Subject: Guided servo actuator for our assembly and press stations

We supply motion units to builders of assembly machines, who fit them into their own stations to lift, position and press parts. We need a servo electric linear actuator, about 500 a year. It sits in the middle of our range: price counts, but so does a long life without trouble.

The stroke is 100 mm, at 200 mm/s or better. Total thrust, load weight included, must be 1.2 kN continuously and 3.5 kN for short presses. Standing upright it lifts 50 kg, centred on the line of thrust, and must hold it when power fails. It has to stop within ±0.05 mm of the same place. The machine gives the tool no guidance: 10 N m of twist may turn it by no more than 0.5°. We want five million cycles, out and back. Greasing must be possible in place, no more often than every 400,000 cycles. A full-speed overrun must not damage it.

Retracted, it must fit a space 420 mm long, 185 mm wide and 185 mm high, leads apart, and weigh at most 9 kg. The back end bolts flat to a machine wall with six M6 threads, in two columns 93 mm apart at 70 mm pitch. Tools have four M8 threads on 134 × 46 mm and a flat back.

The cabinet holds a 220 V drive for a 400 W, 3,000 rpm servo motor, with a 24 V brake output and two travel-limit inputs. The surroundings are indoor workshops with ordinary dust, without coolant or washdown.

We understand that you run saws, lathes, mills, grinders, lasers, press brakes and welding, and that your usual suppliers cover castings, forgings, extrusions, mouldings, gears, heat treatment, coatings and standard drive components.

# The design

**Thrust from 400 W**

The motor rating is fixed: 400 W at 3,000 rpm is 1.27 N m, and motors of this size give about 3.8 N m at peak. A ball screw turns that into thrust. With a 5 mm lead and 85 % efficiency I get 1.27 × 2π × 0.85 / 0.005 = 1.36 kN rated and 4.06 kN peak, at 250 mm/s. A 10 mm lead halves the rated thrust to 0.68 kN, below the 1.2 kN asked. A 4 mm lead gives exactly 200 mm/s and no reserve. So it is 5 mm, on a rolled 16 mm screw. Diameter times speed is 48,000, just inside the usual catalogue limit of 50,000.

I design the load path for 4.5 kN both ways, a tenth over the peak. Upright, the 50 kg load and about 2 kg of moving parts weigh 510 N. That drives the screw back with at most 510 × 0.005 / 2π = 0.41 N m, so a 1.3 N m brake in the motor holds it three times over.

**Where the motor goes**

In line is the simplest place. But from the back of the screw's bearing housing to the tool face I need 303 mm, and a braked motor adds 128 mm. That is 431 mm before any coupling, against 420 mm allowed. I fold the motor back above the barrel and join the two with a toothed belt. The length falls to 375 mm, and the height grows to about 165 mm.

Two 24-tooth, 5 mm pitch pulleys and a 290 mm belt give 85 mm centres: (290 − 24 × 5) / 2. That leaves 24.5 mm between motor and barrel. At peak torque the belt pulls 3.8 / 0.0191 = 199 N, so 100 N of tension in each span just keeps the slack side from going loose. The motor slides in slots, 1.5 mm up and 4 mm down. There is no jack screw: a wedge between barrel and motor holds the tension while the four motor screws are tightened. They pull on a steel nut plate inside the housing, which two shoulder screws keep in place.

Only the motor pulley has flanges. The screw pulley is plain, so it slides into the belt after the belt has been laid over the motor pulley.

**Keeping the tool square**

The nut turns with the screw unless something stops it, and the customer adds 10 N m. A key in the barrel would work at about 25 mm radius, with 13.8 / 0.025 = 552 N on it. Once 0.25 mm of play had worn in, the tool could turn 0.57°. Two outside rods, 57.5 mm from the axis, each see 13.8 / 0.115 = 120 N, and the same play would be 0.25°.

The rods are Ø16 hardened shafting in bought 70 mm flanged ball bushings. Fully out, 130 mm of rod stands ahead of the bushing. As a cantilever it bends 0.13 mm, which is about 0.13° at the tool. The rods are 217 mm long, so where the slide first touches the front buffer they reach 8 mm past the backs of the bushings, and still 1 mm if the buffer gives its whole 7 mm. Rods of 210 mm would leave the bushings' rear seals once it gave more than 1 mm.

The rods' Ø16.4 seats in the tool plate let them settle to the bushings' real spacing before they are clamped. The rod end passes a Ø17 hole for the same reason.

**The load path**

A matched pair of 12 × 32 × 10 angular-contact bearings takes push and pull. A deep-groove bearing of that size has a static rating near 3.1 kN and may take about half of it axially, which is too little.

In a push, the screw is driven back against the bearing retainer, so four M4 screws carry it: 4,500 / 4 / 8.78 mm² = 128 MPa, the highest load stress I find in the screws. In a pull, a shoulder in the bearing housing carries it. The push rod is C45 tube, chromed, 30 mm outside and 20 mm inside. Its thinnest section, at the thread undercut, has 165 mm² and sees 27 MPa.

The thrust line lies 46.5 mm below the middle of the mounting pattern. In a pull the lowest rear-plate screws therefore take 750 + 717 = 1,467 N each. On an M5 that is 103 MPa.

**Plates, extrusions and bar**

At 500 a year castings would need patterns and nearly as much machining. I mill the four aluminium plates and both end pieces from 6061, turn the round pieces from bar or tube, and laser-cut the nut plate and pulley flanges.

The barrel and the belt housing are different: each has one section all along. Milled from solid, about three quarters of the housing block would become chips. Both are 6063 extrusions, sawn, faced and tapped. The barrel's section brings its screw ports and switch slots with it, and only the bore needs fine finishing, to 50 H8. A PTFE ring guides the piston there, and a dry PTFE-lined bush guides the rod.

**Ends of travel, grease and wires**

There are 5 mm spare at each end. A magnet on the piston opens a limit switch 2.5 mm past the stroke, and a polyurethane buffer meets the slide at 5 mm. The rear buffer is 15 mm long and can give 7 mm before the nut's screw heads land. The front one is 7 mm thick, and from its first touch the ball nut has 8.1 mm to go before it meets the plastic guide on the screw's tip. With a screw 4 mm shorter it would strike the guide after 4.1 mm.

The ball nut carries a grease nipple that stands behind a plugged port in the barrel when the slide is at 0. A wiper, O-rings and a lip seal keep dust out of the barrel, and a sintered breather lets air through.

No lead crosses a moving joint. The power lead leaves its hood toward the wall, only 32 mm in front of the motor plate, so it has to bend up or aside at once. Motor with brake, encoder and leads, screw with nut, belt, bearings, bushings, seals and switches are all bought.

**Building and servicing**

Bearings and retainer go into their housing, then the screw with piston and push rod. The barrel slides over, and the motor plate is bolted on. Motor, belt and screw pulley follow, and the belt is tensioned in the open. Belt housing and rear plate close that end. Front cap, guide plate, bushings, rods and tool plate finish the other.

The rods' screws are tightened retracted, where the bushings set the spacing. The push rod is then turned until a pin through the grease port finds the nipple, and the rod end nut fixes that angle. The switches drop in last, through windows in their slots.

**Check against the brief**

- Stroke 100 mm: met. Speed: met, 250 mm/s for the 200 asked.
- Thrust: met, 1.36 kN rated against 1.2, and 4.06 kN peak against 3.5.
- Lifting and holding 50 kg: met while the belt is whole. The brake sits on the motor side, so a broken belt drops the load. So the fitting instructions must demand a guard that keeps hands out from under the load, and a prop under the tool plate before anyone reaches in or frees the belt. Both are for the station's builder to make to suit the load, and aren't in the model. The hazard stays open until the buyer agrees to that.
- Repeatability ±0.05 mm: to be tested. The only position sensor is in the motor and doesn't see belt or screw errors.
- Twist: to be tested; 0.13° calculated, before bushing play.
- Five million cycles: to be tested. That is 1,000 km; a nut rated 13.5 kN gives (13.5 / 1.2)³ × 5 km = 7,100 km at 1.2 kN. At 3.5 kN it is only 287 km, so full presses may take up no more than a quarter of the travel; I have to ask the buyer how much they need. Belt, bush and wear ring need a life test.
- Greasing in place: the access is met for the ball nut; the guide bushings have no port, so their rods are greased by hand. An interval of 100 km, or 500,000 cycles, is an estimate to be tested. If the rod end nut has been loose, the nipple must be lined up again.
- Overrun: not met yet; to be tested once the rods are longer. I estimate 6.1 mm at the rear buffer, of the 7 mm there. The front one is only 7 mm thick and is the harder case. The guide rods and the screw are long enough for its whole 7 mm; whether it stops the slide within that, unharmed, is for the test to show. Its peak force must first be worked out against the load path's 4.5 kN. At the rear, the wiper's outer lip runs off the push rod 4 mm behind 0, onto the stud's collar; push rod and guide rods must grow by 8 mm to keep it on, which makes the unit 383 mm long.
- Space: met, 375 × 164 × 165.5 mm with the motor at its highest, in 420 × 185 × 185 mm.
- Mass: met, estimated at 8.0 kg of the 9 kg allowed.
- Wall and tool threads: met. The M6 heads clear the belt housing by about 0.5 mm, so ordinary washers don't fit. The tool's screws go in from behind, with the slide run out.
- Supply: met by the bought motor and limit switches.
- Dust: to be tested. The barrel is sealed; the belt housing is not, as the lower motor slots show 1.5 mm below the motor's flange.
- Price: not costed.

The belt is the main service weakness. Changing it means undoing the six housing screws, drawing the whole cylinder forward out of the belt housing, which can stay on the wall, then slackening the motor and taking the screw pulley off.

design.py (build123d, millimetres) builds the pieces and their assembly, and ends with product, the parts list, where each made piece names the folder of its shop programs. Its other words: bodies: what moves as one, the first standing still; joins: how the copies of a body hold; joints: a tree, each at 0 in the pose drawn; stops: copies that meet at the end of a range; couples: gears, screws, belts and cables; cables: drawn only; order: each copy with the way it comes from, and how far; show: about six seconds of the product at work; stands: false if it is held, hung or bolted down; mounted: what a wall, door or bench holds; in_place: wound, tied or threaded where it sits; carries: the load of its use; yearly: how many are made in a year; spec: the ratings, loads, sizes and flows of such a product; drives: what moves each axis; tools: tool points with their payload; unit: two parts of one bought reducer or screw; tolerances: datums, sizes and fits that matter, by piece. Part 1 of 2:

FILE: design.py
"""Servo electric cylinder: 400 W motor folded over a 61 mm barrel, 1605 ball screw, rear flange, two guide rods."""
import math

from build123d import *


# Every piece is built with its Z along the stroke and its Y up. Turned outlines are (diameter, z).
STROKE, SPARE, LEAD = 100, 5, 5  # spare travel at each end and the screw's lead
AXIS_Z, CENTRES = 35, 85  # height of the screw; the motor stands so far above it
BREAK, LEAD_IN = 0.3, 0.5  # chamfers on edges and at seats
SLIP, PRESS = 0.04, 0.06  # off a pilot, and onto a pressed bush
DRILL_POINT = 140
PITCH = {4: 0.7, 5: 0.8, 6: 1, 8: 1.25}
CLEAR = {4: 4.5, 5: 5.5, 6: 6.6, 8: 9}
COUNTERBORE = {4: (8, 4.4), 5: (10, 5.5), 6: (11, 7), 8: (15, 8.6)}
DOWEL_D, DOWEL_L, DOWEL_SET, DOWEL_HOLE, DOWEL_SLIP = 4, 10, 6, 8, 4.1  # ISO 2338, set 6 deep
DOWEL_SLIP_DEPTH = 5.5


def grid(dx, dy):
    return [(-dx / 2, -dy / 2), (dx / 2, -dy / 2), (dx / 2, dy / 2), (-dx / 2, dy / 2)]


def circle_of(d, angles):
    return [(d / 2 * math.cos(math.radians(a)), d / 2 * math.sin(math.radians(a))) for a in angles]


def moved(points, dx=0, dy=0):
    return [(x + dx, y + dy) for x, y in points]


# Rear plate and belt box
REAR_W, REAR_H, REAR_T, REAR_R = 106, 163, 10, 6
MOUNT_D = 7
MOUNT_HOLES = [(x, y) for x in (-46.5, 46.5) for y in (-70, 0, 70)]
BOX_W, BOX_H, BOX_L, BOX_R = 82, 162, 50, 7
BOX_Z = REAR_H / 2
PORT_X, PORT_Y = 35, 73
BOX_PORTS = [(x, y) for x in (-PORT_X, PORT_X) for y in (-PORT_Y, 0, PORT_Y)]
BOX_WALL, BOSS_R, CORNER_CUT, ROOM_R, BOX_THREAD = 5, 6, 13, 11, 14
REAR_DOWELS, FRONT_DOWELS = [(-PORT_X, -12), (PORT_X, -20)], [(-PORT_X, -18), (PORT_X, -10)]  # unlike heights: each plate goes on one way only
PLATE_T, NOTCH_W, NOTCH_DEPTH = 12, 11.5, 5
SCREW_AT, MOTOR_AT = AXIS_Z - BOX_Z, AXIS_Z + CENTRES - BOX_Z  # on the motor plate
SLOT_DOWN, SLOT_UP = 4, 1.5  # the motor's travel for fitting and tensioning the belt
NUT_PLATE_W, NUT_PLATE_T, NUT_PLATE_GAP, NUT_PLATE_R, NUT_PLATE_LEG = 61, 5, 46, 5.5, 11
KEEPERS = [(-NUT_PLATE_W / 2, 0), (NUT_PLATE_W / 2, 0)]  # two shoulder screws keep the nut plate on, and let it slide with the motor
KEEPER_SHOULDER, KEEPER_HEAD, KEEPER_THREAD, KEEPER_NOTCH = (5, 6), (9, 4), 8, 5.4

# Servo motor, 60 mm frame: pilot 50, shaft 14 x 30, four holes on a circle of 70
MOTOR_W, MOTOR_R, MOTOR_FLANGE, MOTOR_PILOT, MOTOR_PILOT_L = 60, 5, 7, 50, 3
MOTOR_HOLES = circle_of(70, (45, 135, 225, 315))
MOTOR_SHAFT, MOTOR_SHAFT_L, MOTOR_SEAT_L, MOTOR_KEY = 14, 30, 24, (5, 20, 3)  # key: width, length, depth in the shaft
MOTOR_SEAM, MOTOR_BODY_L, MOTOR_L, MOTOR_TOP, SCOOP_R = 63, 108, 128, 40, 4.8
STATOR_D, ROTOR_D, AIR_GAP, STACK_FROM, STACK_L, WINDING_L, SLOTS = 55, 32, 0.5, 22, 34, 6, 12
BRAKE_D, BRAKE_FROM, BRAKE_DISC_T, BRAKE_TO = 50, 68, 3, 94
FRONT_BEARING, FRONT_BEARING_AT = (15, 35, 11), 3  # 6202
BACK_BEARING, BACK_BEARING_AT = (12, 28, 8), 96  # 6001
BRAKE_FLANK, CAP_D, CAP_WALL, CAP_PAD_W, CAP_PAD_L = 25, 50, 2, 28, 8
TIE_SCREWS, TIE_SCREW_L, TIE_LUG, TIE_FLUTE, END_SHIELD, SEAM = grid(54, 34), 10, 3, 6, 4, 0.4  # four M3 hold the brake housing to the frame
ENCODER_AT, ENCODER_D, BOARD_AT, BOARD_D = 111, 30, 117, 44
HOOD_W, HOOD_L, HOOD_H, HOOD_FROM, HOOD_FOOT, HOOD_GASKET = 27, 29, 14, 35, 4.5, 1
HOOD_BOSS, HOOD_BOSS_L, HOOD_EXIT, POWER_LEAD = 15, 3, 6, 8
EARTH_AT, EARTH_BOSS, EARTH_SCREW_L = 15, (7, 3), 4  # M3, under the power hood
SMALL_HOOD_W, SMALL_HOOD_L, SMALL_HOOD_H, SMALL_HOOD_X, SMALL_HOOD_FROM, ENCODER_LEAD = 22, 18, 14, 15, 105, 6
CELL, PLUG_W, PLUG_H, PLUG_L, PLUG_NOSE, WIRE_D = 4.2, 13.8, 9.6, 11, 8.6, 1.7  # six-way plug, 4.2 mm pitch
PLUG_CELLS = [(x * CELL, y * CELL / 2) for y in (1, -1) for x in (-1, 0, 1)]
ENCODER_PLUG = (12, 17, 28)

# Belt drive, HTD 5M, 1 : 1
TEETH, BELT_PITCH, BELT_W, BELT_BACK, BELT_TOOTH_R, BELT_TOOTH_H = 24, 5, 15, 1.7, 1.49, 2.06
PITCH_D = TEETH * BELT_PITCH / math.pi
PULLEY_D = PITCH_D - 1.14
GROOVE_R, GROOVE_DEPTH, TIP_R = 1.65, 2.2, 0.45
TEETH_FROM, TEETH_TO, RIM_L, PULLEY_L, HUB_D, RECESS = 2, 19, 21, 32, 28, 1.5
FLANGE_D, FLANGE_SEAT, FLANGE_BORE, FLANGE_T, STAKE_D, STAKE_STOCK = 43, 31, 31.2, 1.5, 32, 0.2
SET_SCREW_AT, SET_SCREW_L = (RIM_L + PULLEY_L) / 2, 5
SCREW_SEAT, SCREW_KEY = 10, (3, 25, 1.8)
KEYWAY_TO = {MOTOR_SHAFT: 9.3, SCREW_SEAT: 6.4}  # DIN 6885 hub depth, from the axis

# Barrel and its end pieces
BARREL_W, BARREL_R, BARREL_L = 61, 9, 210
BORE, RAW_BORE, SPIGOT_L, BORE_LEAD_IN, BOLT_THREAD = 50, 49.3, 7, 1, 17  # extruded small and fine-bored right through, for the piston and both spigots
BOLTS, BARREL_PORT = grid(45, 45), 5
CAP_DOWEL, GUIDE_DOWEL, HOUSING_DOWEL, PLATE_DOWEL = grid(26, 54)  # each joint of the stack is clocked at a place of its own
SLOT_AT, SLOT_NECK, SLOT_W, SLOT_LIP, SLOT_DEPTH = 12, 5.2, 6.5, 1.2, 4.5  # T-slots for 8 mm class cylinder switches
WINDOW_AT, WINDOW_L, WINDOW_W, WINDOW_DEPTH = BARREL_L / 2, 38, 7, 2  # the lips are cut away here, so that a switch lifts out of its slot
GREASE_PORT, PORT_PLUG, PORT_THREAD_L, BREATHER_AT = 12, (15, 3), 5, 190  # M12 x 1.5: with its plug out, a grease gun's nozzle reaches the nipple in the ball nut
O_RING, O_GROOVE_D, O_GROOVE_W, O_GROOVE_FROM = (46, 2), 46.8, 2.7, 2.3  # from the spigot's end
HOUSING_L, BEARING, BEARING_FROM, ABUTMENT, RELIEF, HOUSING_BORE = 25, (12, 32, 10), 4, 27, 1.5, 19  # 7201 pair
BEARING_TO = BEARING_FROM + 2 * BEARING[2]
RETAINER_D, RETAINER_T, RETAINER_GAP, RETAINER_THREAD = 50, 8, 1, 10  # the gap lets it clamp the outer rings of a pair that is 0.5 narrow (ISO 492)
RETAINER_HOLES = circle_of(40, (0, 90, 180, 270))
SEAL, SOCKET_ROOM, SOCKET_DEPTH, RETAINER_BORE = (18, 26, 4), 30, 3.5, 20
SPACER_L, LOCK_NUT, TAB_WASHER = 10, (22, 4), (25, 1)  # KM1 and MB1
TAB_W, TAB_ACROSS, TAB_SLOT_DEPTH = 3, 10.5, 1.8  # DIN 5406 MB1: from the inner tab across the bore
REAR_BUFFER, FRONT_BUFFER, BUFFER_RECESS = (19, 28, 15), (31, 42, 7), 3  # the rear one can give 7 before the ball nut's screw heads land
BEAD, BEAD_GROOVE = (1.2, 1.3), (1.6, 1.5)  # a buffer snaps into its recess: so much over its diameter, and so wide
CAP_L, NOSE_D, NOSE_L, CAP_BORE = 17, 46, 12, 31
BUSH_D, BUSH_L, WIPER = 34, 25, (40, 5, 8)  # ISO 3547 wrapped bush

# Ball screw 1605 with its nut, piston and push rod
SCREW_D, TIP_D, TIP_L, CLIP = 16, 8, 15, (7, 14, 0.9)
NUT_D, NUT_L, NUT_FLANGE, NUT_FLANGE_T, NUT_FLATS = 28, 50, 48, 10, 40
NUT_HOLES, OIL_HOLE, OIL_WAY, OIL_ANGLE = circle_of(38, (45, 90, 135, 225, 270, 315)), (6, 7), 2, 112.5
NIPPLE_L, NIPPLE_SUNK = 5, 0.3  # it lies under the flange's rim, and so clears the bore
PISTON_FLATS = 44  # air passes under the rings here, and a vice holds them
PISTON_D, PISTON_L, PISTON_NOSE_D, PISTON_SHOULDER, NUT_SEAT_L, PILOT_L, PISTON_THREAD = 49, 60, 40, 44, 41, 7, 12
MAGNET_GROOVE, WEAR_GROOVE = (42, 19, 5), (46.8, 28, 12)  # diameter, from, width
WEAR_D, MAGNET_D, RING_SLIT, GROOVE_PLAY = 49.8, 48, 2, 0.2
ROD_D, ROD_PLAY, ROD_BORE, ROD_L, FINE = 30, 0.08, 20, 173, 1.5  # the play leaves room for the chrome
ROD_THREAD, UNDERCUT_W, UNDERCUT = 27, 3, 2.3
ROD_THREAD_L = PISTON_L - PILOT_L - NUT_SEAT_L  # a short fine thread on a tube: 9 MPa of shear at 4.5 kN
STUD_THREAD, STUD_IN, STUD_TAPPED, COLLAR_D, COLLAR_L, COLLAR_FLATS, END_THREAD, END_L = 22, 26, 28, 29, 10, 24, 16, 19.5
TIP_GUIDE_D, TIP_GUIDE_L, TIP_GUIDE_BORE, TIP_GUIDE_FLATS, TIP_WASHER = 19.6, 10, 8.1, 18, (8.4, 16, 1.6)

# Guide unit
GUIDE_W, GUIDE_H, GUIDE_T, GUIDE_R = 164, 64, 15, 5
TOOL_W, TOOL_T = 152, 20
GUIDES = [(-57.5, 0), (57.5, 0)]
GUIDE_ROD_D, GUIDE_ROD_L = 16, 217  # the rods stay in their bushings' seals even with the front buffer squashed flat
ROD_HOLE, ROD_SEAT, ROD_SEAT_DEPTH, GUIDE_ROD_THREAD = 17, 16.4, 4, 16  # the seats' play takes up what the bushings' spacing can be off, 0.33 at most
BUSHING_D, BUSHING_L, BUSHING_FLANGE, BUSHING_FLANGE_T, BUSHING_FLATS = 28, 70, 48, 6, 34  # LMH16LUU
REGISTER_W, REGISTER_R, REGISTER_DEPTH, FLANGE_PLAY = 36, 2.5, 1, 0.1  # a shallow seat centres each flange by its two arcs, which come 0 to 0.2 under size
BUSHING_HOLES, BUSHING_SINK, BUSHING_SEAL = grid(22, 31), (7.5, 4.1), (26, 2)
LIP_GRIP = 0.3
BUSHING_SCREWS = [p for x, _ in GUIDES for p in moved(BUSHING_HOLES, x)]
TOOL_HOLES = grid(134, 46)  # for M8 cap screws, whose heads sink into the rear face and so clear the guide plate
STUD_HOLE, NUT_POCKET, END_NUT = 17, (34, 15.5), (24, 14.8)  # the play takes up misalignment of the guides
SWITCH_L, SWITCH_REACH, SWITCH_PLUG, SWITCH_LEAD = 29, 4, (10, 32), 3  # it opens with the magnet 4 from its middle

# Places along the stroke, retracted
Y_BOX = REAR_T
Y_PLATE = Y_BOX + BOX_L
Y_MOTOR = Y_PLATE + PLATE_T
Y_BARREL = Y_MOTOR + HOUSING_L
Y_CAP = Y_BARREL + BARREL_L
Y_GUIDE = Y_CAP + CAP_L
Y_MOTOR_PULLEY = Y_MOTOR - MOTOR_SHAFT_L + MOTOR_SEAT_L - PULLEY_L
Y_BELT = Y_MOTOR_PULLEY + RIM_L / 2
Y_SCREW_PULLEY = Y_MOTOR_PULLEY + RIM_L
Y_SCREW = Y_SCREW_PULLEY - PULLEY_L
Y_BEARING = Y_MOTOR + BEARING_FROM
Y_SHOULDER = Y_MOTOR + BEARING_TO + SPACER_L
Y_REAR_BUFFER = Y_BARREL + SPIGOT_L - BUFFER_RECESS
Y_NUT = Y_REAR_BUFFER + REAR_BUFFER[2] + SPARE
Y_PISTON = Y_NUT + NUT_FLANGE_T
Y_ROD = Y_PISTON + NUT_SEAT_L
Y_TIP = Y_ROD + STROKE + SPARE + FRONT_BUFFER[2]  # the ball nut clears the tip guide even with the front buffer squashed flat
Y_BUSH = Y_CAP - SPIGOT_L + BUFFER_RECESS
Y_STUD = Y_ROD + ROD_L
Y_TOOL = Y_STUD + COLLAR_L
Y_BUSHING = Y_GUIDE + REGISTER_DEPTH
GREASE_PORT_AT = Y_NUT + NUT_FLANGE_T / 2 - Y_BARREL


def section(outline):
    """Half section through the axis, from (diameter, z) corners."""
    with BuildSketch(Plane.XZ) as half:
        with BuildLine():
            Polyline([(d / 2, z) for d, z in outline], close=True)
        make_face()
    return half.sketch


def ring(bore, d, z0, z1, edge=0):
    """Corners of a ring's half section, with chamfers."""
    if not edge:
        return [(bore, z0), (d, z0), (d, z1), (bore, z1)]
    e = 2 * edge
    return [(bore, z0 + edge), (bore + e, z0), (d - e, z0), (d, z0 + edge), (d, z1 - edge), (d - e, z1), (bore + e, z1), (bore, z1 - edge)]


def point_length(d):
    return d / 2 / math.tan(math.radians(DRILL_POINT / 2))


def tap_drill(m):
    return round(m - PITCH[m], 1)


def drilled_depth(m, thread):
    return thread + 3 * PITCH[m]


def hole(points, z, way, *steps, tip=False, mouth=BREAK):
    """Cuts stepped holes of (diameter, depth) from the face at z; way is +1 or -1 along Z."""
    outline, top = [(0, 0), (steps[0][0] + 2 * mouth, 0)], mouth
    for d, depth in steps:
        outline += [(d, top), (d, depth)]
        top = depth
    outline = [*dict.fromkeys(outline), (0, top + tip * point_length(steps[-1][0]))]
    cutter = Solid.revolve(section([(d, z + way * h) for d, h in outline]).face(), 360, Axis.Z)
    with Locations(*points):
        add(cutter, mode=Mode.SUBTRACT)


def tapped(points, z, way, m, thread):
    hole(points, z, way, (m, thread), (tap_drill(m), drilled_depth(m, thread)), tip=True, mouth=0)


def dowel_holes(points, z, way, pressed):
    hole(points, z, way, (DOWEL_D, DOWEL_HOLE) if pressed else (DOWEL_SLIP, DOWEL_SLIP_DEPTH), tip=True)


def end_edges(part):
    """The outer rims of a plate's two faces."""
    faces = part.faces().sort_by(Axis.Z)
    return faces[0].outer_wire().edges() + faces[-1].outer_wire().edges()


# ---------------------------------------------------------------- belt box
def make_rear_plate():
    with BuildPart() as plate:
        with BuildSketch():
            RectangleRounded(REAR_W, REAR_H, REAR_R)
        extrude(amount=REAR_T)
        chamfer(end_edges(plate), BREAK)
        hole(BOX_PORTS, 0, 1, COUNTERBORE[5], (CLEAR[5], REAR_T))
        hole(MOUNT_HOLES, 0, 1, (MOUNT_D, REAR_T))
        dowel_holes(REAR_DOWELS, REAR_T, -1, False)
    return plate.part


def box_room():
    """The room for the belt; metal is left round the six screws."""
    x, y, waist, low = BOX_W / 2 - BOX_WALL, BOX_H / 2 - BOX_WALL, PORT_X - BOSS_R, min(y for _, y in REAR_DOWELS)
    ramp = x - waist
    flank = [(x - CORNER_CUT, -y), (x, CORNER_CUT - y), (x, low - BOSS_R / 2 - ramp), (waist, low - BOSS_R / 2), (waist, BOSS_R / 2), (x, BOSS_R / 2 + ramp), (x, y - CORNER_CUT), (x - CORNER_CUT, y)]
    with BuildSketch() as room:
        Polygon(*flank, *[(-u, v) for u, v in flank[::-1]], align=None)
        fillet(room.vertices(), ROOM_R)
    return room.sketch


def box_section():
    """The extrusion."""
    with BuildSketch() as profile:
        RectangleRounded(BOX_W, BOX_H, BOX_R)
        add(box_room(), mode=Mode.SUBTRACT)
    return profile.sketch


def make_belt_housing():
    with BuildPart() as box:
        extrude(box_section(), BOX_L)
        chamfer(end_edges(box), BREAK)
        tapped(BOX_PORTS, 0, 1, 5, BOX_THREAD)
        tapped(BOX_PORTS, BOX_L, -1, 6, BOX_THREAD)
        dowel_holes(REAR_DOWELS, 0, 1, True)
        dowel_holes(FRONT_DOWELS, BOX_L, -1, True)
    return box.part


def make_motor_plate():
    travel, middle = SLOT_UP + SLOT_DOWN, MOTOR_AT + (SLOT_UP - SLOT_DOWN) / 2
    with BuildPart() as plate:
        with BuildSketch():
            RectangleRounded(BOX_W, BOX_H, BOX_R)
        extrude(amount=PLATE_T)
        chamfer(end_edges(plate), BREAK)
        with BuildSketch(Plane.XY.offset(PLATE_T)):  # notches for the six screw heads
            with Locations(*grid(2 * PORT_X + NOTCH_W, 2 * PORT_Y + NOTCH_W)):
                RectangleRounded(2 * NOTCH_W, 2 * NOTCH_W, NOTCH_W / 2)
            with Locations((-PORT_X - NOTCH_W / 2, 0), (PORT_X + NOTCH_W / 2, 0)):
                SlotOverall(2 * NOTCH_W, NOTCH_W)
        extrude(amount=-NOTCH_DEPTH, mode=Mode.SUBTRACT)
        with BuildSketch():  # the motor slides in these to tension the belt
            with Locations((0, middle)):
                SlotCenterToCenter(travel, MOTOR_PILOT + GROOVE_PLAY, rotation=90)
            with Locations(*moved(MOTOR_HOLES, 0, middle)):
                SlotCenterToCenter(travel, CLEAR[5], rotation=90)
        extrude(amount=PLATE_T, mode=Mode.SUBTRACT)
        pilot_slot = max(plate.faces().sort_by(Axis.Z)[-1].inner_wires(), key=lambda w: w.length)
        chamfer(pilot_slot.edges(), LEAD_IN)
        hole(BOX_PORTS, 0, 1, (CLEAR[6], PLATE_T))
        hole([(0, SCREW_AT)], PLATE_T, -1, (RETAINER_D, PLATE_T), mouth=LEAD_IN)
        hole(moved(BOLTS, 0, SCREW_AT), 0, 1, COUNTERBORE[6], (CLEAR[6], PLATE_T))
        hole(moved(KEEPERS, 0, MOTOR_AT), 0, 1, (4, PLATE_T), mouth=0)
        dowel_holes(FRONT_DOWELS, 0, 1, False)
        dowel_holes(moved([PLATE_DOWEL], 0, SCREW_AT), PLATE_T, -1, False)
    return plate.part


def nut_plate_outline():
    with BuildSketch() as outline:
        RectangleRounded(NUT_PLATE_W, NUT_PLATE_W, NUT_PLATE_R)
        Circle(NUT_PLATE_GAP / 2, mode=Mode.SUBTRACT)
        Rectangle(NUT_PLATE_W - 2 * NUT_PLATE_LEG, NUT_PLATE_W, align=(Align.CENTER, Align.MAX), mode=Mode.SUBTRACT)
        with Locations(*moved(KEEPERS, 0, (SLOT_DOWN - SLOT_UP) / 2)):  # the same travel as the motor's, so that its pulley passes at either end
            SlotCenterToCenter(SLOT_DOWN + SLOT_UP, KEEPER_NOTCH, rotation=90, mode=Mode.SUBTRACT)
    return outline.sketch


def make_motor_nut_plate():
    with BuildPart() as plate:
        extrude(nut_plate_outline(), NUT_PLATE_T)
        hole(MOTOR_HOLES, 0, 1, (5, NUT_PLATE_T), mouth=0)
    return plate.part


# ---------------------------------------------------------------- belt drive
def pulley_section():
    """HTD 5M toothed bar, with a groove on +X."""
    with BuildSketch() as bar:
        Circle(PULLEY_D / 2)
        with PolarLocations(PULLEY_D / 2 - GROOVE_DEPTH + GROOVE_R, TEETH):
            Circle(GROOVE_R, mode=Mode.SUBTRACT)
        fillet([v for v in bar.vertices() if math.hypot(v.X, v.Y) > PULLEY_D / 2 - 0.01], TIP_R)
    return bar.sketch


def hub(bore, key, bore_from):
    """Adds a pulley's hub, with its bore, keyway and two set screw holes."""
    revolve(section([(0, bore_from), (HUB_D, bore_from), (HUB_D, PULLEY_L - LEAD_IN), (HUB_D - 2 * LEAD_IN, PULLEY_L), (0, PULLEY_L)]), Axis.Z)
    hole([(0, 0)], PULLEY_L, -1, (bore, PULLEY_L), mouth=LEAD_IN)
    hole([(0, 0)], bore_from, 1, (bore, 2 * LEAD_IN))
    with BuildSketch() as keyway:
        Rectangle(KEYWAY_TO[bore], key[0], align=(Align.MIN, Align.CENTER))
    extrude(keyway.sketch, PULLEY_L, mode=Mode.SUBTRACT)
    for way in ((1, 0, 0), (0, 1, 0)):  # one set screw on the key, one on the shaft
        with BuildSketch(Plane((0, 0, SET_SCREW_AT), z_dir=way)) as core:
            Circle(4 / 2)
        extrude(core.sketch, HUB_D, mode=Mode.SUBTRACT)


def make_motor_pulley(staked=True):  # before staking, the two rims are plain and a little longer
    rim, stock = (STAKE_D, 0) if staked else (FLANGE_SEAT, STAKE_STOCK)
    back, front = TEETH_FROM - FLANGE_T, TEETH_TO + FLANGE_T
    with BuildPart() as wheel:
        extrude(Plane.XY.offset(TEETH_FROM) * pulley_section(), TEETH_TO - TEETH_FROM)
        revolve(section(list(dict.fromkeys([
            (HUB_D, -stock), (rim, -stock), (rim, back), (FLANGE_SEAT, back), (FLANGE_SEAT, front), (rim, front), (rim, RIM_L + stock), (HUB_D, RIM_L + stock)]))), Axis.Z)
        hub(MOTOR_SHAFT, MOTOR_KEY, RECESS)
    return wheel.part


def make_screw_pulley():  # it has no flanges, so that it slides into the belt from behind
    with BuildPart() as wheel:
        extrude(pulley_section(), RIM_L)
        hub(SCREW_SEAT, SCREW_KEY, 0)
    return wheel.part


def make_pulley_flange():
    with BuildPart() as flange:
        revolve(section(ring(FLANGE_BORE, FLANGE_D, 0, FLANGE_T)), Axis.Z)
    return flange.part


def make_belt():  # HTD 290-5M-15
    seat = PULLEY_D / 2 - BELT_TOOTH_H + BELT_TOOTH_R + 0.5
    with BuildPart() as belt:
        with BuildSketch():
            SlotCenterToCenter(CENTRES, PULLEY_D + 2 * BELT_BACK, rotation=90)
            SlotCenterToCenter(CENTRES, PULLEY_D, rotation=90, mode=Mode.SUBTRACT)
            with Locations((0, CENTRES / 2)), PolarLocations(seat, TEETH // 2 + 1, 0, 180, endpoint=True):
                SlotCenterToCenter(1, 2 * BELT_TOOTH_R)
            with Locations((0, -CENTRES / 2)), PolarLocations(seat, TEETH // 2 + 1, 180, 180, endpoint=True):
                SlotCenterToCenter(1, 2 * BELT_TOOTH_R)
            with GridLocations(2 * seat, BELT_PITCH, 2, CENTRES // BELT_PITCH - 1):
                SlotCenterToCenter(1, 2 * BELT_TOOTH_R)
        extrude(amount=BELT_W / 2, both=True)
    return belt.part


def key_plane(shaft, key, z):
    """The floor of a keyseat on +X."""
    return Plane((shaft / 2 - key[2], 0, z), x_dir=(0, 0, 1), z_dir=(1, 0, 0))


def parallel_key(shaft, key):  # DIN 6885 A
    with BuildPart() as part:
        with BuildSketch(key_plane(shaft, key, 0)):
            SlotOverall(key[1], key[0])
        extrude(amount=key[0])
    return part.part


# ---------------------------------------------------------------- barrel and its ends
def barrel_section(bore=BORE):
    """The extrusion: bore, four screw ports and two switch slots on each flank."""
    with BuildSketch() as profile:
        RectangleRounded(BARREL_W, BARREL_W, BARREL_R)
        Circle(bore / 2, mode=Mode.SUBTRACT)
        with Locations(*BOLTS):
            Circle(BARREL_PORT / 2, mode=Mode.SUBTRACT)
        with Locations(*grid(BARREL_W - SLOT_DEPTH - SLOT_LIP, 2 * SLOT_AT)):
            RectangleRounded(SLOT_DEPTH - SLOT_LIP, SLOT_W, 0.5, mode=Mode.SUBTRACT)
        with Locations(*grid(BARREL_W, 2 * SLOT_AT)):
            Rectangle(SLOT_DEPTH, SLOT_NECK, mode=Mode.SUBTRACT)
    return profile.sketch


def make_barrel():
    with BuildPart() as barrel:
        extrude(barrel_section(), BARREL_L)
        for z, way, dowel in ((0, 1, HOUSING_DOWEL), (BARREL_L, -1, CAP_DOWEL)):
            hole([(0, 0)], z, way, (BORE, SPIGOT_L), mouth=BORE_LEAD_IN)
            hole(BOLTS, z, way, (6, BOLT_THREAD), mouth=0)
            dowel_holes([dowel], z, way, False)
        flank = Plane((-BARREL_W / 2, 0, 0), x_dir=(0, 0, 1), z_dir=(-1, 0, 0))
        with BuildSketch(flank):  # tapped ports
            for z, d in ((GREASE_PORT_AT, GREASE_PORT), (BREATHER_AT, 6)):
                with Locations((z, 0)):
                    Circle(d / 2)
        extrude(amount=-BARREL_W / 2, mode=Mode.SUBTRACT)
        with BuildSketch(flank):  # the switches' windows
            with Locations((WINDOW_AT, -SLOT_AT), (WINDOW_AT, SLOT_AT)):
                SlotOverall(WINDOW_L, WINDOW_W)
        extrude(amount=-WINDOW_DEPTH, mode=Mode.SUBTRACT)
    return barrel.part


def spigot(face, way):
    """Outline of a spigot in the barrel, with its O-ring groove."""
    d, near = BORE - SLIP, SPIGOT_L - O_GROOVE_FROM - O_GROOVE_W
    outline = [(0, 0), (d, 0), (d, near), (O_GROOVE_D, near), (O_GROOVE_D, near + O_GROOVE_W), (d, near + O_GROOVE_W), (d, SPIGOT_L - LEAD_IN), (d - 2 * LEAD_IN, SPIGOT_L), (0, SPIGOT_L)]
    return section([(d, face + way * h) for d, h in outline])


def buffer_recess(d, z, way):
    """With a groove at its floor for the buffer's bead."""
    hole([(0, 0)], z, way, (d, BUFFER_RECESS - BEAD_GROOVE[1]), (d + BEAD_GROOVE[0], BUFFER_RECESS), mouth=LEAD_IN)


def make_bearing_housing():
    end = HOUSING_L + SPIGOT_L
    with BuildPart() as housing:
        with BuildSketch():
            RectangleRounded(BARREL_W, BARREL_W, BARREL_R)
        extrude(amount=HOUSING_L)
        chamfer(end_edges(housing), BREAK)
        revolve(spigot(HOUSING_L, 1), Axis.Z)
        hole([(0, 0)], 0, 1, (BEARING[1], BEARING_TO), (ABUTMENT, BEARING_TO + RELIEF), (HOUSING_BORE, end), mouth=LEAD_IN)
        buffer_recess(REAR_BUFFER[1], end, -1)
        hole(BOLTS, 0, 1, (CLEAR[6], HOUSING_L))
        tapped(RETAINER_HOLES, 0, 1, 4, RETAINER_THREAD)
        dowel_holes([PLATE_DOWEL], 0, 1, True)
        dowel_holes([HOUSING_DOWEL], HOUSING_L, -1, True)
    return housing.part


RETAINER_L = RETAINER_T + RETAINER_GAP + BEARING_FROM
SEAL_TO = SOCKET_DEPTH + SEAL[2] + LEAD_IN
RETAINER_OUTSIDE = [(RETAINER_D - SLIP - 2 * LEAD_IN, 0), (RETAINER_D - SLIP, LEAD_IN), (RETAINER_D - SLIP, RETAINER_T - BREAK), (RETAINER_D - SLIP - 2 * BREAK, RETAINER_T),
                    (BEARING[1] - SLIP, RETAINER_T), (BEARING[1] - SLIP, RETAINER_L - LEAD_IN), (BEARING[1] - SLIP - 2 * LEAD_IN, RETAINER_L)]
RETAINER_INSIDE = [(SOCKET_ROOM, 0), (SOCKET_ROOM, SOCKET_DEPTH), (SEAL[1] + 2 * LEAD_IN, SOCKET_DEPTH), (SEAL[1], SOCKET_DEPTH + LEAD_IN), (SEAL[1], SEAL_TO), (RETAINER_BORE, SEAL_TO),
                   (RETAINER_BORE, RETAINER_L - RELIEF), (ABUTMENT, RETAINER_L - RELIEF), (ABUTMENT, RETAINER_L)]


def make_bearing_retainer():  # its flange is the motor plate's pilot
    with BuildPart() as retainer:
        revolve(section(RETAINER_OUTSIDE + RETAINER_INSIDE[::-1]), Axis.Z)
        hole(RETAINER_HOLES, 0, 1, COUNTERBORE[4], (CLEAR[4], RETAINER_T), mouth=0)
    return retainer.part


def make_spacer():  # the rear one is the lip seal's track
    with BuildPart() as spacer:
        revolve(section(ring(BEARING[0], SEAL[0], 0, SPACER_L, BREAK)), Axis.Z)
    return spacer.part


def make_front_cap():
    with BuildPart() as cap:
        with BuildSketch():
            RectangleRounded(BARREL_W, BARREL_W, BARREL_R)
        extrude(amount=CAP_L)
        chamfer(end_edges(cap), BREAK)
        revolve(spigot(0, -1), Axis.Z)
        with BuildSketch(Plane.XY.offset(CAP_L)):  # the guide plate's pilot
            Circle((NOSE_D - SLIP) / 2)
        extrude(amount=NOSE_L)
        chamfer(cap.faces().sort_by(Axis.Z)[-1].edges(), LEAD_IN)
        buffer_recess(FRONT_BUFFER[1], -SPIGOT_L, 1)
        hole([(0, 0)], BUFFER_RECESS - SPIGOT_L, 1, (BUSH_D, BUSH_L), (CAP_BORE, CAP_L + NOSE_L + SPIGOT_L), mouth=LEAD_IN)
        hole([(0, 0)], CAP_L + NOSE_L, -1, WIPER[:2], mouth=LEAD_IN)
        hole(BOLTS, 0, 1, (CLEAR[6], CAP_L))
        dowel_holes([CAP_DOWEL], 0, 1, True)
        dowel_holes([GUIDE_DOWEL], CAP_L, -1, True)
    return cap.part


def make_rod_bush():
    with BuildPart() as bush:
        revolve(section(ring(ROD_D + SLIP, BUSH_D + PRESS, 0, BUSH_L, LEAD_IN)), Axis.Z)
    return bush.part


def buffer(bore, d, length):
    with BuildPart() as pad:
        revolve(section([(bore, 0), (d + BEAD[0], 0), (d + BEAD[0], BEAD[1]), (d, BEAD[1]), (d, length), (bore, length)]), Axis.Z)
    return pad.part


def make_rear_buffer():
    return buffer(*REAR_BUFFER)


def make_front_buffer():
    return buffer(*FRONT_BUFFER)


# ---------------------------------------------------------------- slide
PISTON_OUTSIDE = [(PISTON_D - 2 * LEAD_IN, 0), (PISTON_D, LEAD_IN), (PISTON_D, PISTON_SHOULDER - LEAD_IN), (PISTON_D - 2 * LEAD_IN, PISTON_SHOULDER),
                  (PISTON_NOSE_D, PISTON_SHOULDER), (PISTON_NOSE_D, PISTON_L - LEAD_IN), (PISTON_NOSE_D - 2 * LEAD_IN, PISTON_L)]
PISTON_INSIDE = [(NUT_D + 2 * LEAD_IN, 0), (NUT_D, LEAD_IN), (NUT_D, NUT_SEAT_L), (ROD_THREAD, NUT_SEAT_L), (ROD_THREAD, PISTON_L - PILOT_L),
                 (ROD_D, PISTON_L - PILOT_L), (ROD_D, PISTON_L - LEAD_IN), (ROD_D + 2 * LEAD_IN, PISTON_L)]
LOCK_SCREW_AT = PISTON_L - PILOT_L / 2


def make_piston():
    with BuildPart() as piston:
        revolve(section(PISTON_OUTSIDE + PISTON_INSIDE[::-1]), Axis.Z)
        for d, z, width in (MAGNET_GROOVE, WEAR_GROOVE):
            revolve(section(ring(d, BORE, z, z + width)), Axis.Z, mode=Mode.SUBTRACT)
        with BuildSketch():
            Rectangle(PISTON_FLATS, 2 * PISTON_D)
        extrude(amount=PISTON_L, mode=Mode.INTERSECT)
        tapped(NUT_HOLES, 0, 1, 5, PISTON_THREAD)
        with BuildSketch(Plane((0, 0, LOCK_SCREW_AT), z_dir=(1, 0, 0))):
            Circle(4 / 2)
        extrude(amount=PISTON_D, mode=Mode.SUBTRACT)
    return piston.part


def slit_ring(bore, d, length):
    """Slit, to spring over the piston."""
    with BuildPart() as band:
        revolve(section(ring(bore, d, 0, length)), Axis.Z)
        with BuildSketch():
            Rectangle(RING_SLIT, d, align=(Align.CENTER, Align.MIN))
        extrude(amount=length, mode=Mode.SUBTRACT)
    return band.part


def make_wear_ring():
    return slit_ring(WEAR_GROOVE[0], WEAR_D, WEAR_GROOVE[2] - GROOVE_PLAY)


def make_magnet_ring():
    return slit_ring(MAGNET_GROOVE[0], MAGNET_D, MAGNET_GROOVE[2])


def threaded_end(d, shoulder, end):
    """Outline of a fine thread from its undercut at the shoulder to its chamfered end."""
    way = math.copysign(1, end - shoulder)
    return [(d - UNDERCUT, shoulder), (d - UNDERCUT, shoulder + way * UNDERCUT_W), (d, shoulder + way * UNDERCUT_W), (d, end - way), (d - 2, end)]


ROD_SIZE = ROD_D - ROD_PLAY
STUD_CORE, STUD_CORE_L = STUD_THREAD - FINE, STUD_TAPPED + 4 * FINE


def make_push_rod():
    with BuildPart() as rod:
        revolve(section([(ROD_BORE, 1), (ROD_BORE + 2, 0), *threaded_end(ROD_THREAD, ROD_THREAD_L, 0)[::-1], (ROD_SIZE - 2 * BREAK, ROD_THREAD_L), (ROD_SIZE, ROD_THREAD_L + BREAK),
                         (ROD_SIZE, ROD_L - 2), (ROD_SIZE - 1.5, ROD_L), (ROD_BORE, ROD_L)]), Axis.Z)
        hole([(0, 0)], ROD_L, -1, (STUD_THREAD, STUD_TAPPED), (STUD_CORE, STUD_CORE_L), mouth=0)
    return rod.part


def make_rod_end_stud():
    with BuildPart() as stud:
        revolve(section([(0, -STUD_IN), *threaded_end(STUD_THREAD, 0, -STUD_IN)[::-1], (COLLAR_D - 2 * BREAK, 0), (COLLAR_D, BREAK), (COLLAR_D, COLLAR_L - BREAK), (COLLAR_D - 2 * BREAK, COLLAR_L),
                         *threaded_end(END_THREAD, COLLAR_L, COLLAR_L + END_L), (0, COLLAR_L + END_L)]), Axis.Z)
        with BuildSketch():  # spanner flats
            Rectangle(2 * COLLAR_D, 2 * COLLAR_D)
            Rectangle(COLLAR_FLATS, 2 * COLLAR_D, mode=Mode.SUBTRACT)
        extrude(amount=COLLAR_L, mode=Mode.SUBTRACT)
    return stud.part


def make_tip_guide():  # the flats let air and grease by
    with BuildPart() as guide:
        revolve(section(ring(TIP_GUIDE_BORE, TIP_GUIDE_D, 0, TIP_GUIDE_L, LEAD_IN)), Axis.Z)
        with BuildSketch():
            Rectangle(TIP_GUIDE_FLATS, 2 * TIP_GUIDE_D)
        extrude(amount=TIP_GUIDE_L, mode=Mode.INTERSECT)
    return guide.part


# ---------------------------------------------------------------- guide unit
def register_outline():
    with BuildSketch() as seat:
        Circle(BUSHING_FLANGE / 2)
        Rectangle(REGISTER_W, 2 * BUSHING_FLANGE, mode=Mode.INTERSECT)
        fillet(seat.vertices(), REGISTER_R)
    return seat.sketch


def make_guide_plate():
    with BuildPart() as plate:
        with BuildSketch():
            RectangleRounded(GUIDE_W, GUIDE_H, GUIDE_R)
        extrude(amount=GUIDE_T)
        chamfer(end_edges(plate), BREAK)
        hole([(0, 0)], 0, 1, (NOSE_D, GUIDE_T), mouth=LEAD_IN)
        with BuildSketch():
            with Locations(*GUIDES):
                add(register_outline())
        extrude(amount=REGISTER_DEPTH, mode=Mode.SUBTRACT)
        registers = plate.faces().sort_by(Axis.Z)[0].inner_wires().filter_by(lambda w: abs(w.bounding_box().center().X) > NOSE_D / 2)
        chamfer(registers.edges(), BREAK)
        hole(GUIDES, REGISTER_DEPTH, 1, (ROD_HOLE, GUIDE_T), mouth=LEAD_IN)
        hole(BUSHING_SCREWS, 0, 1, (4, GUIDE_T), mouth=0)
        hole(BOLTS, GUIDE_T, -1, COUNTERBORE[6], (CLEAR[6], GUIDE_T))
        dowel_holes([GUIDE_DOWEL], 0, 1, False)
    return plate.part


def make_tool_plate():
    with BuildPart() as plate:
        with BuildSketch():
            RectangleRounded(TOOL_W, GUIDE_H, GUIDE_R)
        extrude(amount=TOOL_T)
        chamfer(end_edges(plate), BREAK)
        hole(TOOL_HOLES, 0, 1, COUNTERBORE[8], (CLEAR[8], TOOL_T))
        hole(GUIDES, 0, 1, (ROD_SEAT, ROD_SEAT_DEPTH), mouth=LEAD_IN)
        hole(GUIDES, TOOL_T, -1, COUNTERBORE[8], (CLEAR[8], TOOL_T))
        hole([(0, 0)], 0, 1, (STUD_HOLE, TOOL_T), mouth=LEAD_IN)
        hole([(0, 0)], TOOL_T, -1, NUT_POCKET)
    return plate.part


def make_guide_rod():
    with BuildPart() as rod:
        with BuildSketch():
            Circle(GUIDE_ROD_D / 2)
        extrude(amount=GUIDE_ROD_L)
        chamfer(end_edges(rod), LEAD_IN)
        tapped([(0, 0)], GUIDE_ROD_L, -1, 8, GUIDE_ROD_THREAD)
    return rod.part


def make_linear_bushing():  # its flange's face is z = 0; the balls are left undrawn
    with BuildPart() as bushing:
        with BuildSketch():
            Circle((BUSHING_FLANGE - FLANGE_PLAY) / 2)
            Rectangle(BUSHING_FLATS, BUSHING_FLANGE, mode=Mode.INTERSECT)
        extrude(amount=BUSHING_FLANGE_T)
        with BuildSketch():
            Circle(BUSHING_D / 2)
        extrude(amount=BUSHING_L)
        chamfer(bushing.faces().sort_by(Axis.Z)[-1].edges(), LEAD_IN)
        hole([(0, 0)], BUSHING_L, -1, BUSHING_SEAL, (GUIDE_ROD_D + SLIP, BUSHING_L), mouth=0)
        hole(BUSHING_HOLES, BUSHING_FLANGE_T, -1, BUSHING_SINK, (CLEAR[4], BUSHING_FLANGE_T), mouth=0)
    return bushing.part


def make_bushing_seal():  # its lip wipes the guide rod
    d, width = BUSHING_SEAL
    return turned([(GUIDE_ROD_D + 1, 0), (d, 0), (d, width), (GUIDE_ROD_D - LIP_GRIP, width)])


# ---------------------------------------------------------------- standard parts
def turned(outline):
    with BuildPart() as part:
        revolve(section(outline), Axis.Z)
    return part.part


def cap_screw(m, length, washer=0, knurls=0):
    """ISO 4762; washer: the height of a captive DIN 7980 spring washer; knurls: grooves round the head."""
    head, key = {3: (5.5, 2.5), 4: (7, 3), 5: (8.5, 4), 6: (10, 5), 8: (13, 6)}[m]
    top, edge = washer + m, m / 10
    under = [(head - 0.2, 0), (head - 0.2, washer - 0.3), (head - 1, washer), (head, washer)] if washer else [(head, 0)]
    with BuildPart() as screw:
        revolve(section([(0, washer - length), (m - 2 * edge, washer - length), (m, washer - length + edge), (m, 0), *under, (head, top - edge), (head - 2 * edge, top), (0, top)]), Axis.Z)
        with BuildSketch(Plane.XY.offset(top)):
            RegularPolygon(key / 2, 6, major_radius=False)
        extrude(amount=-0.55 * m, mode=Mode.SUBTRACT)
        if knurls:
            with BuildSketch(Plane.XY.offset(top)):
                with PolarLocations(head / 2, knurls):
                    RegularPolygon(0.3, 3, rotation=180)
            extrude(amount=edge - m, mode=Mode.SUBTRACT)
    return screw.part


def make_keeper_screw():  # ISO 7379 form; z = 0 is its shoulder
    (d, length), (head, high) = KEEPER_SHOULDER, KEEPER_HEAD
    top = length + high
    with BuildPart() as screw:
        revolve(section([(0, -KEEPER_THREAD), (4 - 2 * BREAK, -KEEPER_THREAD), (4, BREAK - KEEPER_THREAD), (4, 0), (d, 0), (d, length), (head, length), (head, top - BREAK), (head - 2 * BREAK, top), (0, top)]), Axis.Z)
        with BuildSketch(Plane.XY.offset(top)):
            RegularPolygon(d / 4, 6, major_radius=False)
        extrude(amount=-d / 2, mode=Mode.SUBTRACT)
    return screw.part


def grub_screw(m, length):  # ISO 4026
    with BuildPart() as screw:
        revolve(section([(0, 0), (m, 0), (m, m / 8 - length), (0.75 * m, -length), (0, -length)]), Axis.Z)
        with BuildSketch():
            RegularPolygon(m / 4, 6, major_radius=False)
        extrude(amount=-0.58 * m, mode=Mode.SUBTRACT)
    return screw.part


def make_end_nut():  # ISO 4032 M16 x 1.5
    flats, high = END_NUT
    with BuildPart() as nut:
        with BuildSketch():
            RegularPolygon(flats / 2, 6, major_radius=False)
        extrude(amount=high)
        revolve(section([(END_THREAD, 0), (flats, 0), (flats + 5, 2), (flats + 5, high - 2), (flats, high), (END_THREAD, high)]), Axis.Z, mode=Mode.INTERSECT)
    return nut.part


def bearing_rings(bore, d, width):
    """Inner ring, and outer ring with its balls."""
    pitch, depth = (bore + d) / 2, (d - bore) / 2
    ball = 0.55 * depth
    with BuildPart() as inner:
        revolve(section(ring(bore, pitch - 0.36 * depth, 0, width, BREAK)), Axis.Z)
        with Locations((0, 0, width / 2)):
            Torus(pitch / 2, ball / 2 + 0.03, mode=Mode.SUBTRACT)
    with BuildPart() as outer:
        revolve(section(ring(pitch + 0.36 * depth, d, 0, width, BREAK)), Axis.Z)
        with Locations((0, 0, width / 2)), PolarLocations(pitch / 2, 9):
            Sphere(ball / 2, rotation=(0, 0, 180))
    return inner.part, outer.part


SCREW_THREAD_FROM, SCREW_THREAD_TO = PULLEY_L, Y_BEARING - SPACER_L - Y_SCREW + 1
SCREW_KEY_AT = SCREW_THREAD_FROM / 2
CLIP_AT = TIP_GUIDE_L + GROOVE_PLAY + TIP_WASHER[2]


def make_ball_screw():  # rolled, bought with its ends machined; the ball track is left undrawn
    shoulder, tip, journal = Y_SHOULDER - Y_SCREW, Y_TIP - Y_SCREW, BEARING[0]
    with BuildPart() as screw:
        revolve(section([(0, 0), (SCREW_SEAT - 1, 0), (SCREW_SEAT, LEAD_IN), (SCREW_SEAT, SCREW_THREAD_FROM), (journal, SCREW_THREAD_FROM), (journal, shoulder), (SCREW_D, shoulder), (SCREW_D, tip),
                         (TIP_D, tip), (TIP_D, tip + TIP_L - LEAD_IN), (TIP_D - 1, tip + TIP_L), (0, tip + TIP_L)]), Axis.Z)
        revolve(section(ring(CLIP[0], SCREW_D, tip + CLIP_AT, tip + CLIP_AT + CLIP[2] + 0.05)), Axis.Z, mode=Mode.SUBTRACT)
        with BuildSketch(key_plane(SCREW_SEAT, SCREW_KEY, SCREW_KEY_AT)):
            SlotOverall(SCREW_KEY[1], SCREW_KEY[0])
        extrude(amount=SCREW_KEY[0], mode=Mode.SUBTRACT)
        with Locations((journal / 2, 0, SCREW_THREAD_TO / 2)):  # slot for the washer's tab, open to the end and in line with the keyseat
            Box(2 * TAB_SLOT_DEPTH, TAB_W, SCREW_THREAD_TO, mode=Mode.SUBTRACT)
    return screw.part


def make_ball_nut():  # DIN 69051 flange
    with BuildPart() as nut:
        with BuildSketch():
            Circle(NUT_FLANGE / 2)
            Rectangle(NUT_FLATS, NUT_FLANGE, mode=Mode.INTERSECT)
        extrude(amount=NUT_FLANGE_T)
        with BuildSketch():
            Circle((NUT_D - SLIP) / 2)
        extrude(amount=NUT_L)
        chamfer(nut.faces().sort_by(Axis.Z)[-1].edges(), LEAD_IN)
        hole([(0, 0)], 0, 1, (SCREW_D + 0.1, NUT_L))
        hole(NUT_HOLES, 0, 1, (CLEAR[5], NUT_FLANGE_T), mouth=0)
        for d, depth in (OIL_HOLE, (OIL_WAY, NUT_FLANGE / 2)):  # the nipple's thread, and the way on to the ball track
            with BuildSketch(Plane(OIL_MOUTH)):
                Circle(d / 2)
            extrude(amount=-depth, mode=Mode.SUBTRACT)
    return nut.part


def make_lock_nut():  # KM1
    d, high = LOCK_NUT
    with BuildPart() as nut:
        revolve(section([(BEARING[0], 0), (d, 0), (d, high - 1), (d - 4, high), (BEARING[0], high)]), Axis.Z)
        with PolarLocations(d / 2, 4):
            Box(4, TAB_W, 2 * high, mode=Mode.SUBTRACT)
    return nut.part


def make_tab_washer():  # MB1
    d, thick = TAB_WASHER
    with BuildPart() as washer:
        with BuildSketch():
            Circle(SEAL[0] / 2)
            with PolarLocations(d / 2 - 2.5, 9):
                Rectangle(5, TAB_W - 0.2)
            Circle(BEARING[0] / 2 + 0.05, mode=Mode.SUBTRACT)
            with Locations((BEARING[0] / 2, 0)):
                Rectangle(2 * (BEARING[0] - TAB_ACROSS), TAB_W - 0.2)
        extrude(amount=thick)
        with Locations((LOCK_NUT[0] / 2 - 1, 0, 0)):  # one tab bent into the nut's slot
            Box(thick, TAB_W - 0.2, LOCK_NUT[1] - 1, align=(Align.CENTER, Align.CENTER, Align.MAX))
    return washer.part


def make_e_clip():  # DIN 6799
    groove, d, thick = CLIP
    with BuildPart() as clip:
        with BuildSketch():
            Circle(d / 2)
            Circle(groove / 2, mode=Mode.SUBTRACT)
            Rectangle(d, 0.84 * groove, align=(Align.MIN, Align.CENTER), mode=Mode.SUBTRACT)
        extrude(amount=thick)
    return clip.part


def make_o_ring():
    with BuildPart() as seal:
        Torus(sum(O_RING) / 2, O_RING[1] / 2)
    return seal.part


def make_lip_seal():
    shaft, d, width = SEAL
    return turned([(d, 0), (d, width), (d - 2, width), (d - 2, 1), (shaft + 3, 1), (shaft + 3, width - 0.5), (shaft + 1, width - 0.5), (shaft, width - 1.3), (shaft + 1, 1), (shaft + 1, 0)])


def make_wiper():
    d, seat, high = WIPER
    return turned([(d, 0), (d, seat), (ROD_D + 5, seat), (ROD_D + 1.5, high), (ROD_SIZE, high), (ROD_D + 1.5, seat - 1), (ROD_D + 1.5, 2), (ROD_SIZE, 0.5), (ROD_D + 2, 0)])


def make_grease_nipple():  # flush, with a funnel for the gun's pointed nozzle and a slot for the driver; its check ball is left undrawn
    d = OIL_HOLE[0]
    with BuildPart() as nipple:
        revolve(section([(OIL_WAY, -NIPPLE_L), (d - 1, -NIPPLE_L), (d, LEAD_IN - NIPPLE_L), (d, 0), (d - 1.5, 0), (OIL_WAY, -2)]), Axis.Z)
        Box(d, 0.8, 1.6, mode=Mode.SUBTRACT)
    return nipple.part


def make_port_plug():
    head, high = PORT_PLUG
    with BuildPart() as plug:
        revolve(section([(0, -PORT_THREAD_L), (GREASE_PORT - 1, -PORT_THREAD_L), (GREASE_PORT, LEAD_IN - PORT_THREAD_L), (GREASE_PORT, 0), (head, 0), (head, high - LEAD_IN), (head - 1, high), (0, high)]), Axis.Z)
        with BuildSketch(Plane.XY.offset(high)):
            RegularPolygon(GREASE_PORT / 4, 6, major_radius=False)
        extrude(amount=-PORT_THREAD_L, mode=Mode.SUBTRACT)
    return plug.part


def make_breather():
    with BuildPart() as fitting:
        revolve(section([(2, -PORT_THREAD_L), (5, -PORT_THREAD_L), (6, LEAD_IN - PORT_THREAD_L), (6, 6), (4, 8), (2, 8)]), Axis.Z)
        with BuildSketch():
            RegularPolygon(3.5, 6, major_radius=False)
            Circle(1, mode=Mode.SUBTRACT)
        extrude(amount=3)
    return fitting.part


SWITCH_H, SWITCH_SCREW_AT, SWITCH_SCREW_L = SLOT_DEPTH + 1, -10, 5


def make_limit_switch():  # x = 0 is the slot's floor; its set screw lifts it against the slot's lips
    with BuildPart() as switch:
        with BuildSketch():
            with Locations((-GROOVE_PLAY, 0)):
                Rectangle(SWITCH_H - GROOVE_PLAY, SLOT_NECK - GROOVE_PLAY, align=(Align.MAX, Align.CENTER))
                RectangleRounded(SLOT_DEPTH - SLOT_LIP - GROOVE_PLAY, SLOT_W - GROOVE_PLAY, 0.5, align=(Align.MAX, Align.CENTER))
        extrude(amount=SWITCH_L / 2, both=True)
        with BuildSketch(Plane((0, 0, SWITCH_SCREW_AT), z_dir=(-1, 0, 0))):
            Circle(3 / 2)
        extrude(amount=SWITCH_H, mode=Mode.SUBTRACT)
    return switch.part

def make_switch_plug():  # M8, three pins, keyed by their places
    d, length = SWITCH_PLUG
    with BuildPart() as plug:
        revolve(section([(0, 0), (5, 0), (d - 2, 10), (d - 2, length - 12), (d, length - 12), (d, length - 6), (8, length - 6), (8, length), (6, length), (6, length - 5), (0, length - 5)]), Axis.Z)
        with BuildSketch(Plane.XY.offset(length - 5)):
            with Locations(*circle_of(3.4, (0, 90, 180))):
                Circle(0.5)
        extrude(amount=4)
    return plug.part


# ---------------------------------------------------------------- servo motor, bought whole; z = 0 is its flange's face
def motor_section():
    """The frame, scooped at the corners for the mounting screws."""
    with BuildSketch() as frame:
        Rectangle(MOTOR_W, MOTOR_W)
        with Locations(*grid(MOTOR_TOP + 4 * SCOOP_R, MOTOR_TOP + 4 * SCOOP_R)):
            RectangleRounded(4 * SCOOP_R, 4 * SCOOP_R, SCOOP_R, mode=Mode.SUBTRACT)
        fillet([v for v in frame.vertices() if max(abs(v.X), abs(v.Y)) > MOTOR_W / 2 - 0.01], 1.5)
    return frame.sketch


WIRE_WAY = HOOD_FROM + 22  # where the wires pass from the power hood into the frame


def make_motor_frame():
    with BuildPart() as frame:
        with BuildSketch():
            RectangleRounded(MOTOR_W, MOTOR_W, MOTOR_R)
        extrude(amount=MOTOR_FLANGE)
        extrude(motor_section(), MOTOR_SEAM)
        chamfer(frame.faces().sort_by(Axis.Z)[-1].edges(), BREAK)
        with BuildSketch():
            Circle(MOTOR_PILOT / 2)
        extrude(amount=-MOTOR_PILOT_L)
        seat = FRONT_BEARING_AT + FRONT_BEARING[2]
        hole([(0, 0)], MOTOR_SEAM, -1, (STATOR_D, MOTOR_SEAM - seat), (FRONT_BEARING[1], MOTOR_SEAM - FRONT_BEARING_AT), (ABUTMENT, MOTOR_SEAM), (FRONT_BEARING[0] + 1, MOTOR_SEAM + MOTOR_PILOT_L), mouth=0)
        hole(MOTOR_HOLES, 0, 1, (CLEAR[5], MOTOR_FLANGE), mouth=0)
        hole(TIE_SCREWS, MOTOR_SEAM, -1, (3, TIE_SCREW_L), mouth=0)
        with BuildSketch(Plane((0, 0, WIRE_WAY + 1), z_dir=(0, 1, 0), x_dir=(1, 0, 0))):
            RectangleRounded(14, 8, 2)
        extrude(amount=MOTOR_W, mode=Mode.SUBTRACT)
        boss_top = Plane((0, MOTOR_W / 2 + EARTH_BOSS[1], HOOD_FROM + EARTH_AT), z_dir=(0, -1, 0))
        with BuildSketch(boss_top):
            Circle(EARTH_BOSS[0] / 2)
        extrude(amount=EARTH_BOSS[1])
        with BuildSketch(boss_top):
            Circle(3 / 2)
        extrude(amount=EARTH_SCREW_L + 0.8, mode=Mode.SUBTRACT)
    return frame.part


def make_motor_brake_housing():
    outline = motor_section()
    with BuildPart() as housing:
        with BuildSketch(Plane.XY.offset(MOTOR_SEAM)) as fluted:
            add(outline)
            reach = MOTOR_W / 2 + BRAKE_FLANK / 2 + 1  # the flanks fall away at 45 degrees
            Polygon((reach, 0), (MOTOR_TOP / 2, reach - MOTOR_TOP / 2), (MOTOR_TOP / 2, MOTOR_W), (-MOTOR_TOP / 2, MOTOR_W), (-MOTOR_TOP / 2, reach - MOTOR_TOP / 2), (-reach, 0),
                    (-MOTOR_TOP / 2, MOTOR_TOP / 2 - reach), (-MOTOR_TOP / 2, -MOTOR_W), (MOTOR_TOP / 2, -MOTOR_W), (MOTOR_TOP / 2, MOTOR_TOP / 2 - reach), align=None, mode=Mode.INTERSECT)
            with Locations(*TIE_SCREWS):
                Circle(TIE_FLUTE / 2, mode=Mode.SUBTRACT)
        extrude(amount=MOTOR_BODY_L - MOTOR_SEAM)
        extrude(Plane.XY.offset(MOTOR_SEAM) * outline, TIE_LUG)  # lugs under the tie screws' heads
        with BuildSketch(Plane.XY.offset(MOTOR_BODY_L - END_SHIELD)):  # the end shield's seam
            Rectangle(2 * MOTOR_W, 2 * MOTOR_W)
            add(offset(fluted.sketch_local, -SEAM, mode=Mode.PRIVATE), mode=Mode.SUBTRACT)
        extrude(amount=SEAM, mode=Mode.SUBTRACT)
        hole(TIE_SCREWS, MOTOR_SEAM, 1, (3.4, TIE_LUG), mouth=0)
        hole([(0, 0)], MOTOR_SEAM, 1, (STATOR_D, BRAKE_TO - MOTOR_SEAM), (BACK_BEARING[1], BACK_BEARING_AT + BACK_BEARING[2] - MOTOR_SEAM), (BACK_BEARING[1] - 5, MOTOR_L), mouth=0)
    return housing.part


def make_motor_encoder_cap():
    with BuildPart() as cap:
        with BuildSketch(Plane.XY.offset(MOTOR_BODY_L)):
            Circle(CAP_D / 2)
        extrude(amount=MOTOR_L - MOTOR_BODY_L)
        fillet(cap.faces().sort_by(Axis.Z)[-1].edges(), 2)
        with BuildSketch(Plane.XY.offset(MOTOR_BODY_L)):  # its lugs
            RectangleRounded(CAP_PAD_W, MOTOR_W - 1, 1.5)
        extrude(amount=CAP_PAD_L)
        with BuildSketch(Plane.XY.offset(MOTOR_BODY_L)):  # pad for the encoder hood
            with Locations((-MOTOR_TOP / 2, MOTOR_W / 2)):
                RectangleRounded(MOTOR_TOP / 2 - SMALL_HOOD_X + SMALL_HOOD_W / 2, SMALL_HOOD_W, 1, align=(Align.MIN, Align.MAX))
        extrude(amount=SMALL_HOOD_FROM + SMALL_HOOD_L - MOTOR_BODY_L)
        hole([(0, 0)], MOTOR_BODY_L, 1, (CAP_D - 2 * CAP_WALL, MOTOR_L - MOTOR_BODY_L - CAP_WALL), mouth=0)
        with BuildSketch(Plane((-SMALL_HOOD_X, 0, BOARD_AT - 3), z_dir=(0, 1, 0))):
            Circle(3)
        extrude(amount=MOTOR_W, mode=Mode.SUBTRACT)
    return cap.part


def make_motor_stator():  # laminations
    with BuildPart() as stator:
        with BuildSketch(Plane.XY.offset(STACK_FROM)):
            Circle(STATOR_D / 2)
            Circle(ROTOR_D / 2 + AIR_GAP, mode=Mode.SUBTRACT)
            with PolarLocations((STATOR_D + ROTOR_D) / 4 - 0.5, SLOTS):
                RectangleRounded(6.5, 6, 1.5, mode=Mode.SUBTRACT)
        extrude(amount=STACK_L)
    return stator.part


def make_motor_winding():
    with BuildPart() as winding:
        with BuildSketch(Plane.XY.offset(STACK_FROM)):
            with PolarLocations((STATOR_D + ROTOR_D) / 4 - 0.5, SLOTS):
                RectangleRounded(6.5, 6, 1.5)
        extrude(amount=STACK_L)
        for z in (STACK_FROM - WINDING_L, STACK_FROM + STACK_L):
            revolve(section(ring(ROTOR_D + 3, STATOR_D - 5, z, z + WINDING_L, 1)), Axis.Z)
    return winding.part


MOTOR_KEY_AT = 3 + MOTOR_KEY[1] / 2 - MOTOR_SHAFT_L
BRAKE_DISC_AT = BRAKE_FROM + 3


def make_motor_rotor():  # shaft and magnets
    front, back, seat = FRONT_BEARING[0], BACK_BEARING[0], FRONT_BEARING_AT + FRONT_BEARING[2]
    with BuildPart() as rotor:
        revolve(section([(0, -MOTOR_SHAFT_L), (MOTOR_SHAFT - 1, -MOTOR_SHAFT_L), (MOTOR_SHAFT, LEAD_IN - MOTOR_SHAFT_L), (MOTOR_SHAFT, MOTOR_SEAT_L - MOTOR_SHAFT_L), (front, MOTOR_SEAT_L - MOTOR_SHAFT_L),
                         (front, seat), (front + 3, seat), (front + 3, STACK_FROM), (ROTOR_D, STACK_FROM), (ROTOR_D, STACK_FROM + STACK_L), (front, STACK_FROM + STACK_L), (front, BACK_BEARING_AT),
                         (back, BACK_BEARING_AT), (back, ENCODER_AT - 3), (8, ENCODER_AT - 3), (8, ENCODER_AT + 2), (0, ENCODER_AT + 2)]), Axis.Z)
        with BuildSketch(key_plane(MOTOR_SHAFT, MOTOR_KEY, MOTOR_KEY_AT)):
            SlotOverall(MOTOR_KEY[1], MOTOR_KEY[0])
        extrude(amount=MOTOR_KEY[0], mode=Mode.SUBTRACT)
    return rotor.part


def make_motor_brake():  # pressure plate, armature and magnet body, released
    with BuildPart() as brake:
        revolve(section(ring(FRONT_BEARING[0] + 7, BRAKE_D, BRAKE_FROM, BRAKE_TO)), Axis.Z)
        revolve(section(ring(FRONT_BEARING[0], BRAKE_D - 6, BRAKE_DISC_AT - 0.15, BRAKE_DISC_AT + BRAKE_DISC_T + 0.15)), Axis.Z, mode=Mode.SUBTRACT)
    return brake.part


def make_motor_brake_disc():
    return turned(ring(FRONT_BEARING[0], BRAKE_D - 8, BRAKE_DISC_AT, BRAKE_DISC_AT + BRAKE_DISC_T))
